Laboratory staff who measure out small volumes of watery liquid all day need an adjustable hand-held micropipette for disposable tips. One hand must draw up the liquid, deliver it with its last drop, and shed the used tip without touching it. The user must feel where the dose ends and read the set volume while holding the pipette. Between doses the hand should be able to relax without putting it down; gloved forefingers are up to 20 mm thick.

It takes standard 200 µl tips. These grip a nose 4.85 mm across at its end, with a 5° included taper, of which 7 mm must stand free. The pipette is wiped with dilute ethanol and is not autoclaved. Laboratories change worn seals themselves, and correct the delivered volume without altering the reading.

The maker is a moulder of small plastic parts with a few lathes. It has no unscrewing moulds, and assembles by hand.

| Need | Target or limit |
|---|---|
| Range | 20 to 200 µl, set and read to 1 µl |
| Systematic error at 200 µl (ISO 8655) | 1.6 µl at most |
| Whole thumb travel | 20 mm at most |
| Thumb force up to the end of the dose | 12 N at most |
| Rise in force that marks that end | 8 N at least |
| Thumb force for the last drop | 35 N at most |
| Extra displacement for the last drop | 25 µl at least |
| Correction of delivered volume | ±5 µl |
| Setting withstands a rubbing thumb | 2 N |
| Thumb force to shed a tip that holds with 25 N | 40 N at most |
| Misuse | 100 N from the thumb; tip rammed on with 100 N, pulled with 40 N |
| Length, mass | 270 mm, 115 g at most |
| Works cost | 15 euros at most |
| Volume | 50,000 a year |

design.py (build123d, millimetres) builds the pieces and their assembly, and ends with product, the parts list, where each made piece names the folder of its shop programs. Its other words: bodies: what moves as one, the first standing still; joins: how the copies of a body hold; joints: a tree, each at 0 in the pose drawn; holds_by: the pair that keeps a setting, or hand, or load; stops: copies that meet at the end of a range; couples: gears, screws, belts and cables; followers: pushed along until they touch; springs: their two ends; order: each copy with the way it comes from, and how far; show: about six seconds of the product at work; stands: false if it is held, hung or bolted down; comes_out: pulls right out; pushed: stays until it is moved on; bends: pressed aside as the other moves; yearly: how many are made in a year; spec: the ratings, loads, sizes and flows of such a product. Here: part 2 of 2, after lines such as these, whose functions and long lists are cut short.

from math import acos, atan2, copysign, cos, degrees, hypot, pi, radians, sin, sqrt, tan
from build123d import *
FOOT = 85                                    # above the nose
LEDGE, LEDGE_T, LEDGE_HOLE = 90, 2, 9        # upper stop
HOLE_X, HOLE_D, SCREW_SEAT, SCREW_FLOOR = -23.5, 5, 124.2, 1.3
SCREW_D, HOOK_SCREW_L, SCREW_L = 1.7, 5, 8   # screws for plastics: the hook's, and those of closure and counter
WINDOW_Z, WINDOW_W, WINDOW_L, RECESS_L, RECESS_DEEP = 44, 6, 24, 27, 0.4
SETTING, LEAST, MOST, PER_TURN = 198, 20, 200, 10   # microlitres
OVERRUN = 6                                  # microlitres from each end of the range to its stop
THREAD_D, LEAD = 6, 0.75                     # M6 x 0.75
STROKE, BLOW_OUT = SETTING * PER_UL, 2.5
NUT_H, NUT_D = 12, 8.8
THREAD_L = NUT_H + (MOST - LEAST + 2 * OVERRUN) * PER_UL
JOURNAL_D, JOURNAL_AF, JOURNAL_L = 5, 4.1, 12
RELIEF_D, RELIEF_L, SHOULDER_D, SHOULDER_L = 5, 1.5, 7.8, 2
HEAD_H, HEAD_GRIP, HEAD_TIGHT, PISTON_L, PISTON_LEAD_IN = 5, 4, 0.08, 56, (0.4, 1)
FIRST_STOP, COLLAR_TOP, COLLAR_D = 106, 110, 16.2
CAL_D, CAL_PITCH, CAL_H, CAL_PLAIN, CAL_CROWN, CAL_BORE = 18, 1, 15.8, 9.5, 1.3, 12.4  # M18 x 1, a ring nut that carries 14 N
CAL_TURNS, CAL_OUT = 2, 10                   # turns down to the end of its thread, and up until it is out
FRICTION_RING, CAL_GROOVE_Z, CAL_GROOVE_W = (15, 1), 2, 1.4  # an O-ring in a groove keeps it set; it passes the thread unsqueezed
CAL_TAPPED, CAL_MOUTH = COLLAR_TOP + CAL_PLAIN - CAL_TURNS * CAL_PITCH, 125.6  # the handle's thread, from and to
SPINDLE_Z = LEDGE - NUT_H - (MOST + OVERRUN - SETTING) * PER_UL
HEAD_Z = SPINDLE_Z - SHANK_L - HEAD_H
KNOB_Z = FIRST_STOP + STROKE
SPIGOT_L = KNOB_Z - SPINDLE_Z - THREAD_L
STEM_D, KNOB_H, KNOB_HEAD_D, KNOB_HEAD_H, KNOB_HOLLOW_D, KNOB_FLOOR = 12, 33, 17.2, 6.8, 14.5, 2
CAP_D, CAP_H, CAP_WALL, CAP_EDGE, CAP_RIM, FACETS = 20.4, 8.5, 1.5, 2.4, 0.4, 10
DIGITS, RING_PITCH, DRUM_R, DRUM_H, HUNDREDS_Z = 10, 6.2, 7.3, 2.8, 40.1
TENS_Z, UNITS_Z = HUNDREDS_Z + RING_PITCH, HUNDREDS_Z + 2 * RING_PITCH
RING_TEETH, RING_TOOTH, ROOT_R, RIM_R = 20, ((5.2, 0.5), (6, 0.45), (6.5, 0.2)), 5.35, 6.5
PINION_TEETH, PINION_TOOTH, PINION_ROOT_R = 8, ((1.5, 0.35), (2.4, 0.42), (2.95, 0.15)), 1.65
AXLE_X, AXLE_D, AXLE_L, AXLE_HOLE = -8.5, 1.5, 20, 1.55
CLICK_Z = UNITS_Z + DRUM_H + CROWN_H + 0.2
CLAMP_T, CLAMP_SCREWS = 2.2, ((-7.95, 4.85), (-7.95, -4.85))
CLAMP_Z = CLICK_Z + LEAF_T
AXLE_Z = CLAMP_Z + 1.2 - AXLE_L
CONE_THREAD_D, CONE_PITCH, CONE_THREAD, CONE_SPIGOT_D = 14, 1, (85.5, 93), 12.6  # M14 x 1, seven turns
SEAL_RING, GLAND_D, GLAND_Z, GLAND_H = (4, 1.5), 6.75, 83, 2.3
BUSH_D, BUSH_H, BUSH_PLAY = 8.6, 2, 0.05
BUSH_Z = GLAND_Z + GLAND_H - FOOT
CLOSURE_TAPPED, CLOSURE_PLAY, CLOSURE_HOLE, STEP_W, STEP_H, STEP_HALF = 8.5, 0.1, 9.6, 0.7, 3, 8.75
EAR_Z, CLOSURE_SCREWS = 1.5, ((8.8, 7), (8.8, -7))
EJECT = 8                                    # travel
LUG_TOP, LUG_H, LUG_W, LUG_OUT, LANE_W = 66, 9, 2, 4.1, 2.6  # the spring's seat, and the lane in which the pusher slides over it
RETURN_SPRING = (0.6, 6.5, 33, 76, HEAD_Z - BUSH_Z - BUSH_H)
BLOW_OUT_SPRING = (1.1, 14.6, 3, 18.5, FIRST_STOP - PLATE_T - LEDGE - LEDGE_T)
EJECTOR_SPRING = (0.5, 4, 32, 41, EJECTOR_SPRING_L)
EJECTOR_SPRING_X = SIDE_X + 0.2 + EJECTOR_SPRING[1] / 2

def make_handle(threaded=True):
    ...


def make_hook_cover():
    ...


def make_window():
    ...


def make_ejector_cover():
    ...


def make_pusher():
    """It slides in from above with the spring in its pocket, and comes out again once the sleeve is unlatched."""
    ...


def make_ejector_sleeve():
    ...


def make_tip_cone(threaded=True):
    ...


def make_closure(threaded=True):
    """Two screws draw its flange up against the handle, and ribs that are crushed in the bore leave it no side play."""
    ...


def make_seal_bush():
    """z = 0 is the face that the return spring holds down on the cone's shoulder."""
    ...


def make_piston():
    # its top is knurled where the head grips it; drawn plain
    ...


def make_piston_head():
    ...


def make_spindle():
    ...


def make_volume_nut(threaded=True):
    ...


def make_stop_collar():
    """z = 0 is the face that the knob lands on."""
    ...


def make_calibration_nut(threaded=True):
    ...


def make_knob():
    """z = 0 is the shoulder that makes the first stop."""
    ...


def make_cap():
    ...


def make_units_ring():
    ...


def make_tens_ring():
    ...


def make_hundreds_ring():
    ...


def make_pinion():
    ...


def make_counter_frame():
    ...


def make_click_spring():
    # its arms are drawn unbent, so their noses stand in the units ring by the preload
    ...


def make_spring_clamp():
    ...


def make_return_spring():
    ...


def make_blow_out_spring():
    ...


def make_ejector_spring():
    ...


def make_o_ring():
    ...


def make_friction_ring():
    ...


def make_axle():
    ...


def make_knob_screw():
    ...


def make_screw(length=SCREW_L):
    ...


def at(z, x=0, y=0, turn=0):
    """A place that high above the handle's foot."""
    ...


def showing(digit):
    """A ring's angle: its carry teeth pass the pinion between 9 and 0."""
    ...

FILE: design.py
UNITS_ANGLE = showing(SETTING % 10)

if __name__ == "__main__":
    pinion, screw = make_pinion(), make_screw()
    assembly = Compound(children=[
        at(0) * make_handle(),  # Handle-1
        at(0) * make_hook_cover(),  # Hook cover-1
        at(SCREW_SEAT, HOLE_X) * Rot(180, 0, 0) * make_screw(HOOK_SCREW_L),  # Hook screw-1
        at(WINDOW_Z) * make_window(),  # Window-1
        at(0) * make_ejector_cover(),  # Ejector cover-1
        at(0) * make_pusher(),  # Pusher-1
        at(0) * make_ejector_sleeve(),  # Ejector sleeve-1
        at(LUG_TOP, EJECTOR_SPRING_X) * make_ejector_spring(),  # Ejector spring-1
        at(-FOOT) * make_tip_cone(),  # Tip cone-1
        at(0) * make_closure(),  # Closure-1
        *[at(EAR_Z, x, y) * Rot(180, 0, 0) * screw for x, y in CLOSURE_SCREWS],  # Closure screw
        at(GLAND_Z - FOOT + SEAL_RING[1] / 2) * make_o_ring(),  # O-ring-1
        at(BUSH_Z) * make_seal_bush(),  # Seal bush-1
        at(BUSH_Z + BUSH_H) * make_return_spring(),  # Return spring-1
        at(HEAD_Z + HEAD_GRIP - PISTON_L) * make_piston(),  # Piston-1
        at(HEAD_Z) * make_piston_head(),  # Piston head-1
        at(SPINDLE_Z, turn=UNITS_ANGLE) * make_spindle(),  # Spindle-1
        at(LEDGE - NUT_H) * make_volume_nut(),  # Volume nut-1
        at(LEDGE + LEDGE_T) * make_blow_out_spring(),  # Blow-out spring-1
        at(FIRST_STOP) * make_stop_collar(),  # Stop collar-1
        at(COLLAR_TOP) * make_calibration_nut(),  # Calibration nut-1
        at(COLLAR_TOP + CAL_GROOVE_Z) * make_friction_ring(),  # Friction ring-1
        at(KNOB_Z, turn=UNITS_ANGLE) * make_knob(),  # Knob-1
        at(KNOB_Z - SPIGOT_L + JOURNAL_L + KNOB_FLOOR) * make_knob_screw(),  # Knob screw-1
        at(KNOB_Z + KNOB_H + CAP_WALL - CAP_H, turn=UNITS_ANGLE) * make_cap(),  # Cap-1
        at(0) * make_counter_frame(),  # Counter frame-1
        at(AXLE_Z, AXLE_X) * make_axle(),  # Pinion axle-1
        at(HUNDREDS_Z, turn=showing(SETTING // 100)) * make_hundreds_ring(),  # Hundreds ring-1
        at(TENS_Z, turn=showing(SETTING // 10 % 10)) * make_tens_ring(),  # Tens ring-1
        at(UNITS_Z, turn=UNITS_ANGLE) * make_units_ring(),  # Units ring-1
        *[at(z + DRUM_H, AXLE_X) * pinion for z in (TENS_Z, HUNDREDS_Z)],  # Pinion
        at(CLICK_Z) * make_click_spring(),  # Click spring-1
        at(CLAMP_Z) * make_spring_clamp(),  # Spring clamp-1
        *[at(CLAMP_Z + CLAMP_T, x, y) * screw for x, y in CLAMP_SCREWS],  # Clamp screw
    ])

WHITE, BLUE, BLACK = "#e4ebed plastic", "#3a92d4 plastic", "black plastic"
ACETAL, WIRE = "acetal (POM)", "stainless spring steel 301"
MADE = {
    "Handle": ("PC-ABS", WHITE), "Hook cover": ("PC-ABS", WHITE), "Ejector cover": ("PC-ABS", WHITE), "Window": ("PC", "clear"),
    "Pusher": (ACETAL, BLUE), "Ejector sleeve": ("PP", BLUE), "Cap": ("PP", BLUE), "Knob": ("PC-ABS", WHITE),
    "Tip cone": ("PP-GF30", BLACK), "Closure": ("PP-GF30", WHITE), "Seal bush": (ACETAL, BLACK), "Piston head": (ACETAL, BLACK),
    "Piston": ("stainless steel 316", "stainless steel"), "Spindle": ("stainless steel 303", "stainless steel"),
    "Volume nut": (ACETAL, WHITE), "Stop collar": (ACETAL, WHITE), "Calibration nut": (ACETAL, WHITE),
    "Counter frame": (ACETAL, BLACK), "Units ring": (ACETAL, BLACK), "Tens ring": (ACETAL, BLACK), "Hundreds ring": (ACETAL, BLACK),
    "Pinion": ("PA6", WHITE), "Click spring": (WIRE, "stainless steel"), "Spring clamp": (ACETAL, BLACK),
    "Return spring": (WIRE, "stainless steel"), "Blow-out spring": (WIRE, "stainless steel"), "Ejector spring": (WIRE, "stainless steel"),
}
pieces = {name: {"folder": name.lower().replace(" ", "_").replace("-", "_"), "material": material, "finish": finish} for name, (material, finish) in MADE.items()}
for name, male, d, pitch, start, end in [
        ("Handle", False, CAL_D, CAL_PITCH, CAL_TAPPED, CAL_MOUTH), ("Calibration nut", True, CAL_D, CAL_PITCH, CAL_PLAIN, CAL_H - CAL_CROWN),
        ("Closure", False, CONE_THREAD_D, CONE_PITCH, 0, CLOSURE_TAPPED), ("Tip cone", True, CONE_THREAD_D, CONE_PITCH, *CONE_THREAD),
        ("Volume nut", False, THREAD_D, LEAD, 0, NUT_H), ("Spindle", True, THREAD_D, LEAD, RELIEF_L, THREAD_L)]:
    pieces[name]["threads"] = [{"male": male, "d": d, "pitch": pitch, "from": [0, 0, start], "to": [0, 0, end]}]
pieces["Click spring"]["flexible"] = True  # only its two arms bend

AXIS, ABOVE, BELOW, BESIDE = [0, 0, FOOT], [0, 0, 1], [0, 0, -1], [1, 0, 0]
DEGREES_PER_UL = 360 / PER_TURN
SMALLEST, LARGEST = (LEAST - OVERRUN - SETTING) * DEGREES_PER_UL, (MOST + OVERRUN - SETTING) * DEGREES_PER_UL


def put(copy, way, travel):
    return {"put": [copy], "from": way, "travel": travel}


def coil_between(copy, lower, upper, z, sizes, x=0):
    return {"copy": copy, "from": [lower, [x, 0, FOOT + z]], "to": [upper, [x, 0, FOOT + z + sizes[-1]]]}


product = {
    "name": "Adjustable micropipette, 20 to 200 microlitres",
    "yearly": 50000,
    "pieces": {
        **pieces,
        "O-ring": {"bought": "ORING 4x1.5", "material": "rubber FKM"},
        "Friction ring": {"bought": "ORING 15x1", "material": "rubber EPDM"},
        "Pinion axle": {"bought": "ISO2338 1.5x20", "material": "stainless steel 304"},
        "Knob screw": {"bought": "ISO7045 M2.5x6", "material": "stainless steel 304"},
        "Hook screw": {"bought": "TAPPING 1.7x5", "material": "stainless steel 304", "finish": "blackened steel"},
        "Closure screw": {"bought": "TAPPING 1.7x8", "material": "stainless steel 304"},
        "Clamp screw": {"bought": "TAPPING 1.7x8", "material": "stainless steel 304"},
    },
    "bodies": {
        "frame": ["Handle-1"], "nut": ["Volume nut-1"], "plunger": ["Spindle-1", "Knob-1", "Knob screw-1", "Cap-1"],
        "piston": ["Piston-1", "Piston head-1", "Return spring-1"],  # only the spring's upper end goes with the piston
        "calibration": ["Calibration nut-1", "Friction ring-1"], "collar": ["Stop collar-1"], "ejector": ["Pusher-1", "Ejector sleeve-1"],
        "units ring": ["Units ring-1"], "tens ring": ["Tens ring-1"], "hundreds ring": ["Hundreds ring-1"],
        "upper pinion": ["Pinion-1"], "lower pinion": ["Pinion-2"],
    },
    "joins": [
        ["Ejector cover-1", "Handle-1", "glue"], ["Window-1", "Handle-1", "glue"],  # acrylic adhesive; neither is in the way of a service
        ["Knob screw-1", "Spindle-1", "glue"],  # a dry patch of locking adhesive on its thread
        ["Cap-1", "Knob-1", "snap"], ["Ejector sleeve-1", "Pusher-1", "snap"],
        ["Piston head-1", "Piston-1", "press"],
    ],
    "joints": [
        # the stroke at this setting; from the least volume to the most it grows from 4 to 17.5
        {"name": "press", "type": "slide", "on": "frame", "moves": "nut", "at": AXIS, "axis": BELOW, "range": [0, STROKE + BLOW_OUT],
         "holds_by": ["Piston head-1", "Spindle-1"]},  # the return spring lifts it through these two
        {"name": "volume", "type": "screw", "on": "nut", "moves": "plunger", "at": AXIS, "axis": ABOVE, "pitch": LEAD, "range": [SMALLEST, LARGEST],
         "holds_by": ["Click spring-1", "Units ring-1"]},
        {"name": "piston", "type": "slide", "on": "frame", "moves": "piston", "at": AXIS, "axis": BELOW, "range": [-LARGEST / 360 * LEAD, STROKE + BLOW_OUT]},
        {"name": "calibrate", "type": "screw", "on": "frame", "moves": "calibration", "at": AXIS, "axis": ABOVE, "pitch": CAL_PITCH,
         "range": [-360 * CAL_TURNS, 360 * CAL_OUT], "comes_out": True, "holds_by": ["Friction ring-1", "Handle-1"]},
        # the collar follows the calibration nut only as far as its spring lifts it, and need not turn with it
        {"name": "blow-out", "type": "slide", "on": "calibration", "moves": "collar", "at": AXIS, "axis": BELOW, "range": [0, BLOW_OUT]},
        {"name": "eject", "type": "slide", "on": "frame", "moves": "ejector", "at": [EJECTOR_SPRING_X, 0, FOOT + LUG_TOP], "axis": BELOW, "range": [0, EJECT]},
        *[{"name": name, "type": "hinge", "on": "frame", "moves": name + " ring", "at": AXIS, "axis": ABOVE} for name in ("units", "tens", "hundreds")],
        *[{"name": name + " carry", "type": "hinge", "on": "frame", "moves": name + " pinion", "at": [AXLE_X, 0, FOOT], "axis": ABOVE} for name in ("upper", "lower")],
    ],
    "stops": [
        {"joint": "press", "at": 0, "between": ["Volume nut-1", "Handle-1"]},
        {"joint": "press", "at": STROKE + BLOW_OUT, "between": ["Knob-1", "Stop collar-1"]},  # the collar then stands on the handle's ledge
        {"joint": "volume", "at": SMALLEST, "between": ["Knob-1", "Volume nut-1"]},
        {"joint": "volume", "at": LARGEST, "between": ["Spindle-1", "Volume nut-1"]},
        {"joint": "calibrate", "at": -360 * CAL_TURNS, "between": ["Calibration nut-1", "Handle-1"]},
        {"joint": "blow-out", "at": 0, "between": ["Stop collar-1", "Calibration nut-1"]},
        {"joint": "blow-out", "at": BLOW_OUT, "between": ["Stop collar-1", "Handle-1"]},
        {"joint": "eject", "at": 0, "between": ["Ejector sleeve-1", "Closure-1"]},
        {"joint": "eject", "at": EJECT, "between": ["Pusher-1", "Handle-1"]},
    ],
    "couples": [
        {"follows": "units", "drive": "volume", "ratio": 1, "between": ["Units ring-1", "Spindle-1"]},  # two sliding flats, no gear
        {"follows": "hundreds", "drive": "lower carry", "ratio": -PINION_TEETH / RING_TEETH, "between": ["Hundreds ring-1", "Pinion-2"]},
    ],

    "followers": [
        {"joint": "piston", "between": ["Piston head-1", "Spindle-1"], "toward": -1},
        {"joint": "blow-out", "between": ["Stop collar-1", "Knob-1"], "toward": -1},
        {"joint": "upper carry", "between": ["Pinion-1", "Units ring-1"], "pushed": True},
        {"joint": "tens", "between": ["Tens ring-1", "Pinion-1"], "pushed": True},  # these two are always in mesh
        {"joint": "lower carry", "between": ["Pinion-2", "Tens ring-1"], "pushed": True},
    ],
    "bends": [["Click spring-1", "Units ring-1"]],
    "springs": [
        coil_between("Return spring-1", "frame", "piston", BUSH_Z + BUSH_H, RETURN_SPRING),
        coil_between("Blow-out spring-1", "frame", "collar", LEDGE + LEDGE_T, BLOW_OUT_SPRING),
        coil_between("Ejector spring-1", "frame", "ejector", LUG_TOP, EJECTOR_SPRING, EJECTOR_SPRING_X),
    ],
    "order": [
        {"put": ["Handle-1"]}, put("Ejector cover-1", BESIDE, 10), put("Window-1", [0, -1, 0], 5),
        {"group": "spindle", "steps": [{"put": ["Spindle-1"]}, put("Volume nut-1", ABOVE, 30)]},
        put("@spindle", BELOW, 115),
        {"group": "counter", "steps": [
            {"put": ["Counter frame-1"]},
            *[put(copy, ABOVE, 30) for copy in ("Pinion axle-1", "Hundreds ring-1", "Pinion-2", "Tens ring-1", "Pinion-1", "Units ring-1",
                                                "Click spring-1", "Spring clamp-1", "Clamp screw-1", "Clamp screw-2")]]},
        put("@counter", BELOW, 64), put("Closure-1", BELOW, 32), put("Closure screw-1", BELOW, 12), put("Closure screw-2", BELOW, 12),
        put("Blow-out spring-1", ABOVE, 45), put("Stop collar-1", ABOVE, 40),
        {"group": "calibration", "steps": [{"put": ["Calibration nut-1"]}, put("Friction ring-1", BELOW, 5)]},
        put("@calibration", ABOVE, 21),
        put("Hook cover-1", ABOVE, 10), put("Hook screw-1", BELOW, 20),
        put("Knob-1", ABOVE, 30), put("Knob screw-1", ABOVE, 50), put("Cap-1", ABOVE, 10),
        {"group": "piston", "steps": [{"put": ["Piston-1"]}, put("Piston head-1", ABOVE, 6), put("Return spring-1", BELOW, 56)]},
        put("@piston", BELOW, 58),
        {"group": "cone", "steps": [{"put": ["Tip cone-1"]}, put("O-ring-1", ABOVE, 12), put("Seal bush-1", ABOVE, 12)]},
        put("@cone", BELOW, 60),
        {"group": "pusher", "steps": [{"put": ["Pusher-1"]}, put("Ejector spring-1", [-1, 0, 0], 8)]},
        put("@pusher", ABOVE, 155), put("Ejector sleeve-1", BELOW, 104),
    ],
    "show": [
        {"move": {"volume": -720}, "seconds": 1.1}, {"move": {"volume": (MOST - SETTING) * DEGREES_PER_UL}, "seconds": 1.2}, {"move": {"volume": 0}, "seconds": 0.3},
        {"move": {"press": STROKE}, "seconds": 0.7}, {"move": {"press": 0}, "seconds": 0.7},
        {"move": {"press": STROKE + BLOW_OUT}, "seconds": 0.8}, {"move": {"press": 0}, "seconds": 0.5},
        {"move": {"eject": EJECT}, "seconds": 0.5}, {"move": {"eject": 0}, "seconds": 0.4},
    ],
    "spec": {
        "size": [65, 23, 240], "grams": 101,
        "work": [{"drive": "press", "by": "finger", "out": "piston", "travel": STROKE + BLOW_OUT, "newtons": 2.5},  # the seal's drag
                 {"drive": "eject", "by": "finger", "out": "eject", "travel": EJECT, "newtons": 25}],  # a tight tip
        # a thumb's full force against each stop, a tip rammed on, and a stuck tip pushed off
        "loads": [{"joint": "press", "newtons": 100}, {"joint": "eject", "newtons": 100}, {"on": "Tip cone-1", "newtons": 100, "way": ABOVE, "at": [0, 0, 0]},
                  {"on": "Tip cone-1", "newtons": 40, "way": BELOW, "at": [0, 0, 0]}],
        "flows": [{"of": "air", "bar": 0.05, "in": [0, 0, FOOT + HEAD_Z + HEAD_GRIP - PISTON_L - STROKE - BLOW_OUT - 2], "out": [0, 0, 1], "bore": 2}],
    },
    "stands": False,  # it is held in the hand, or hung by its hook
}
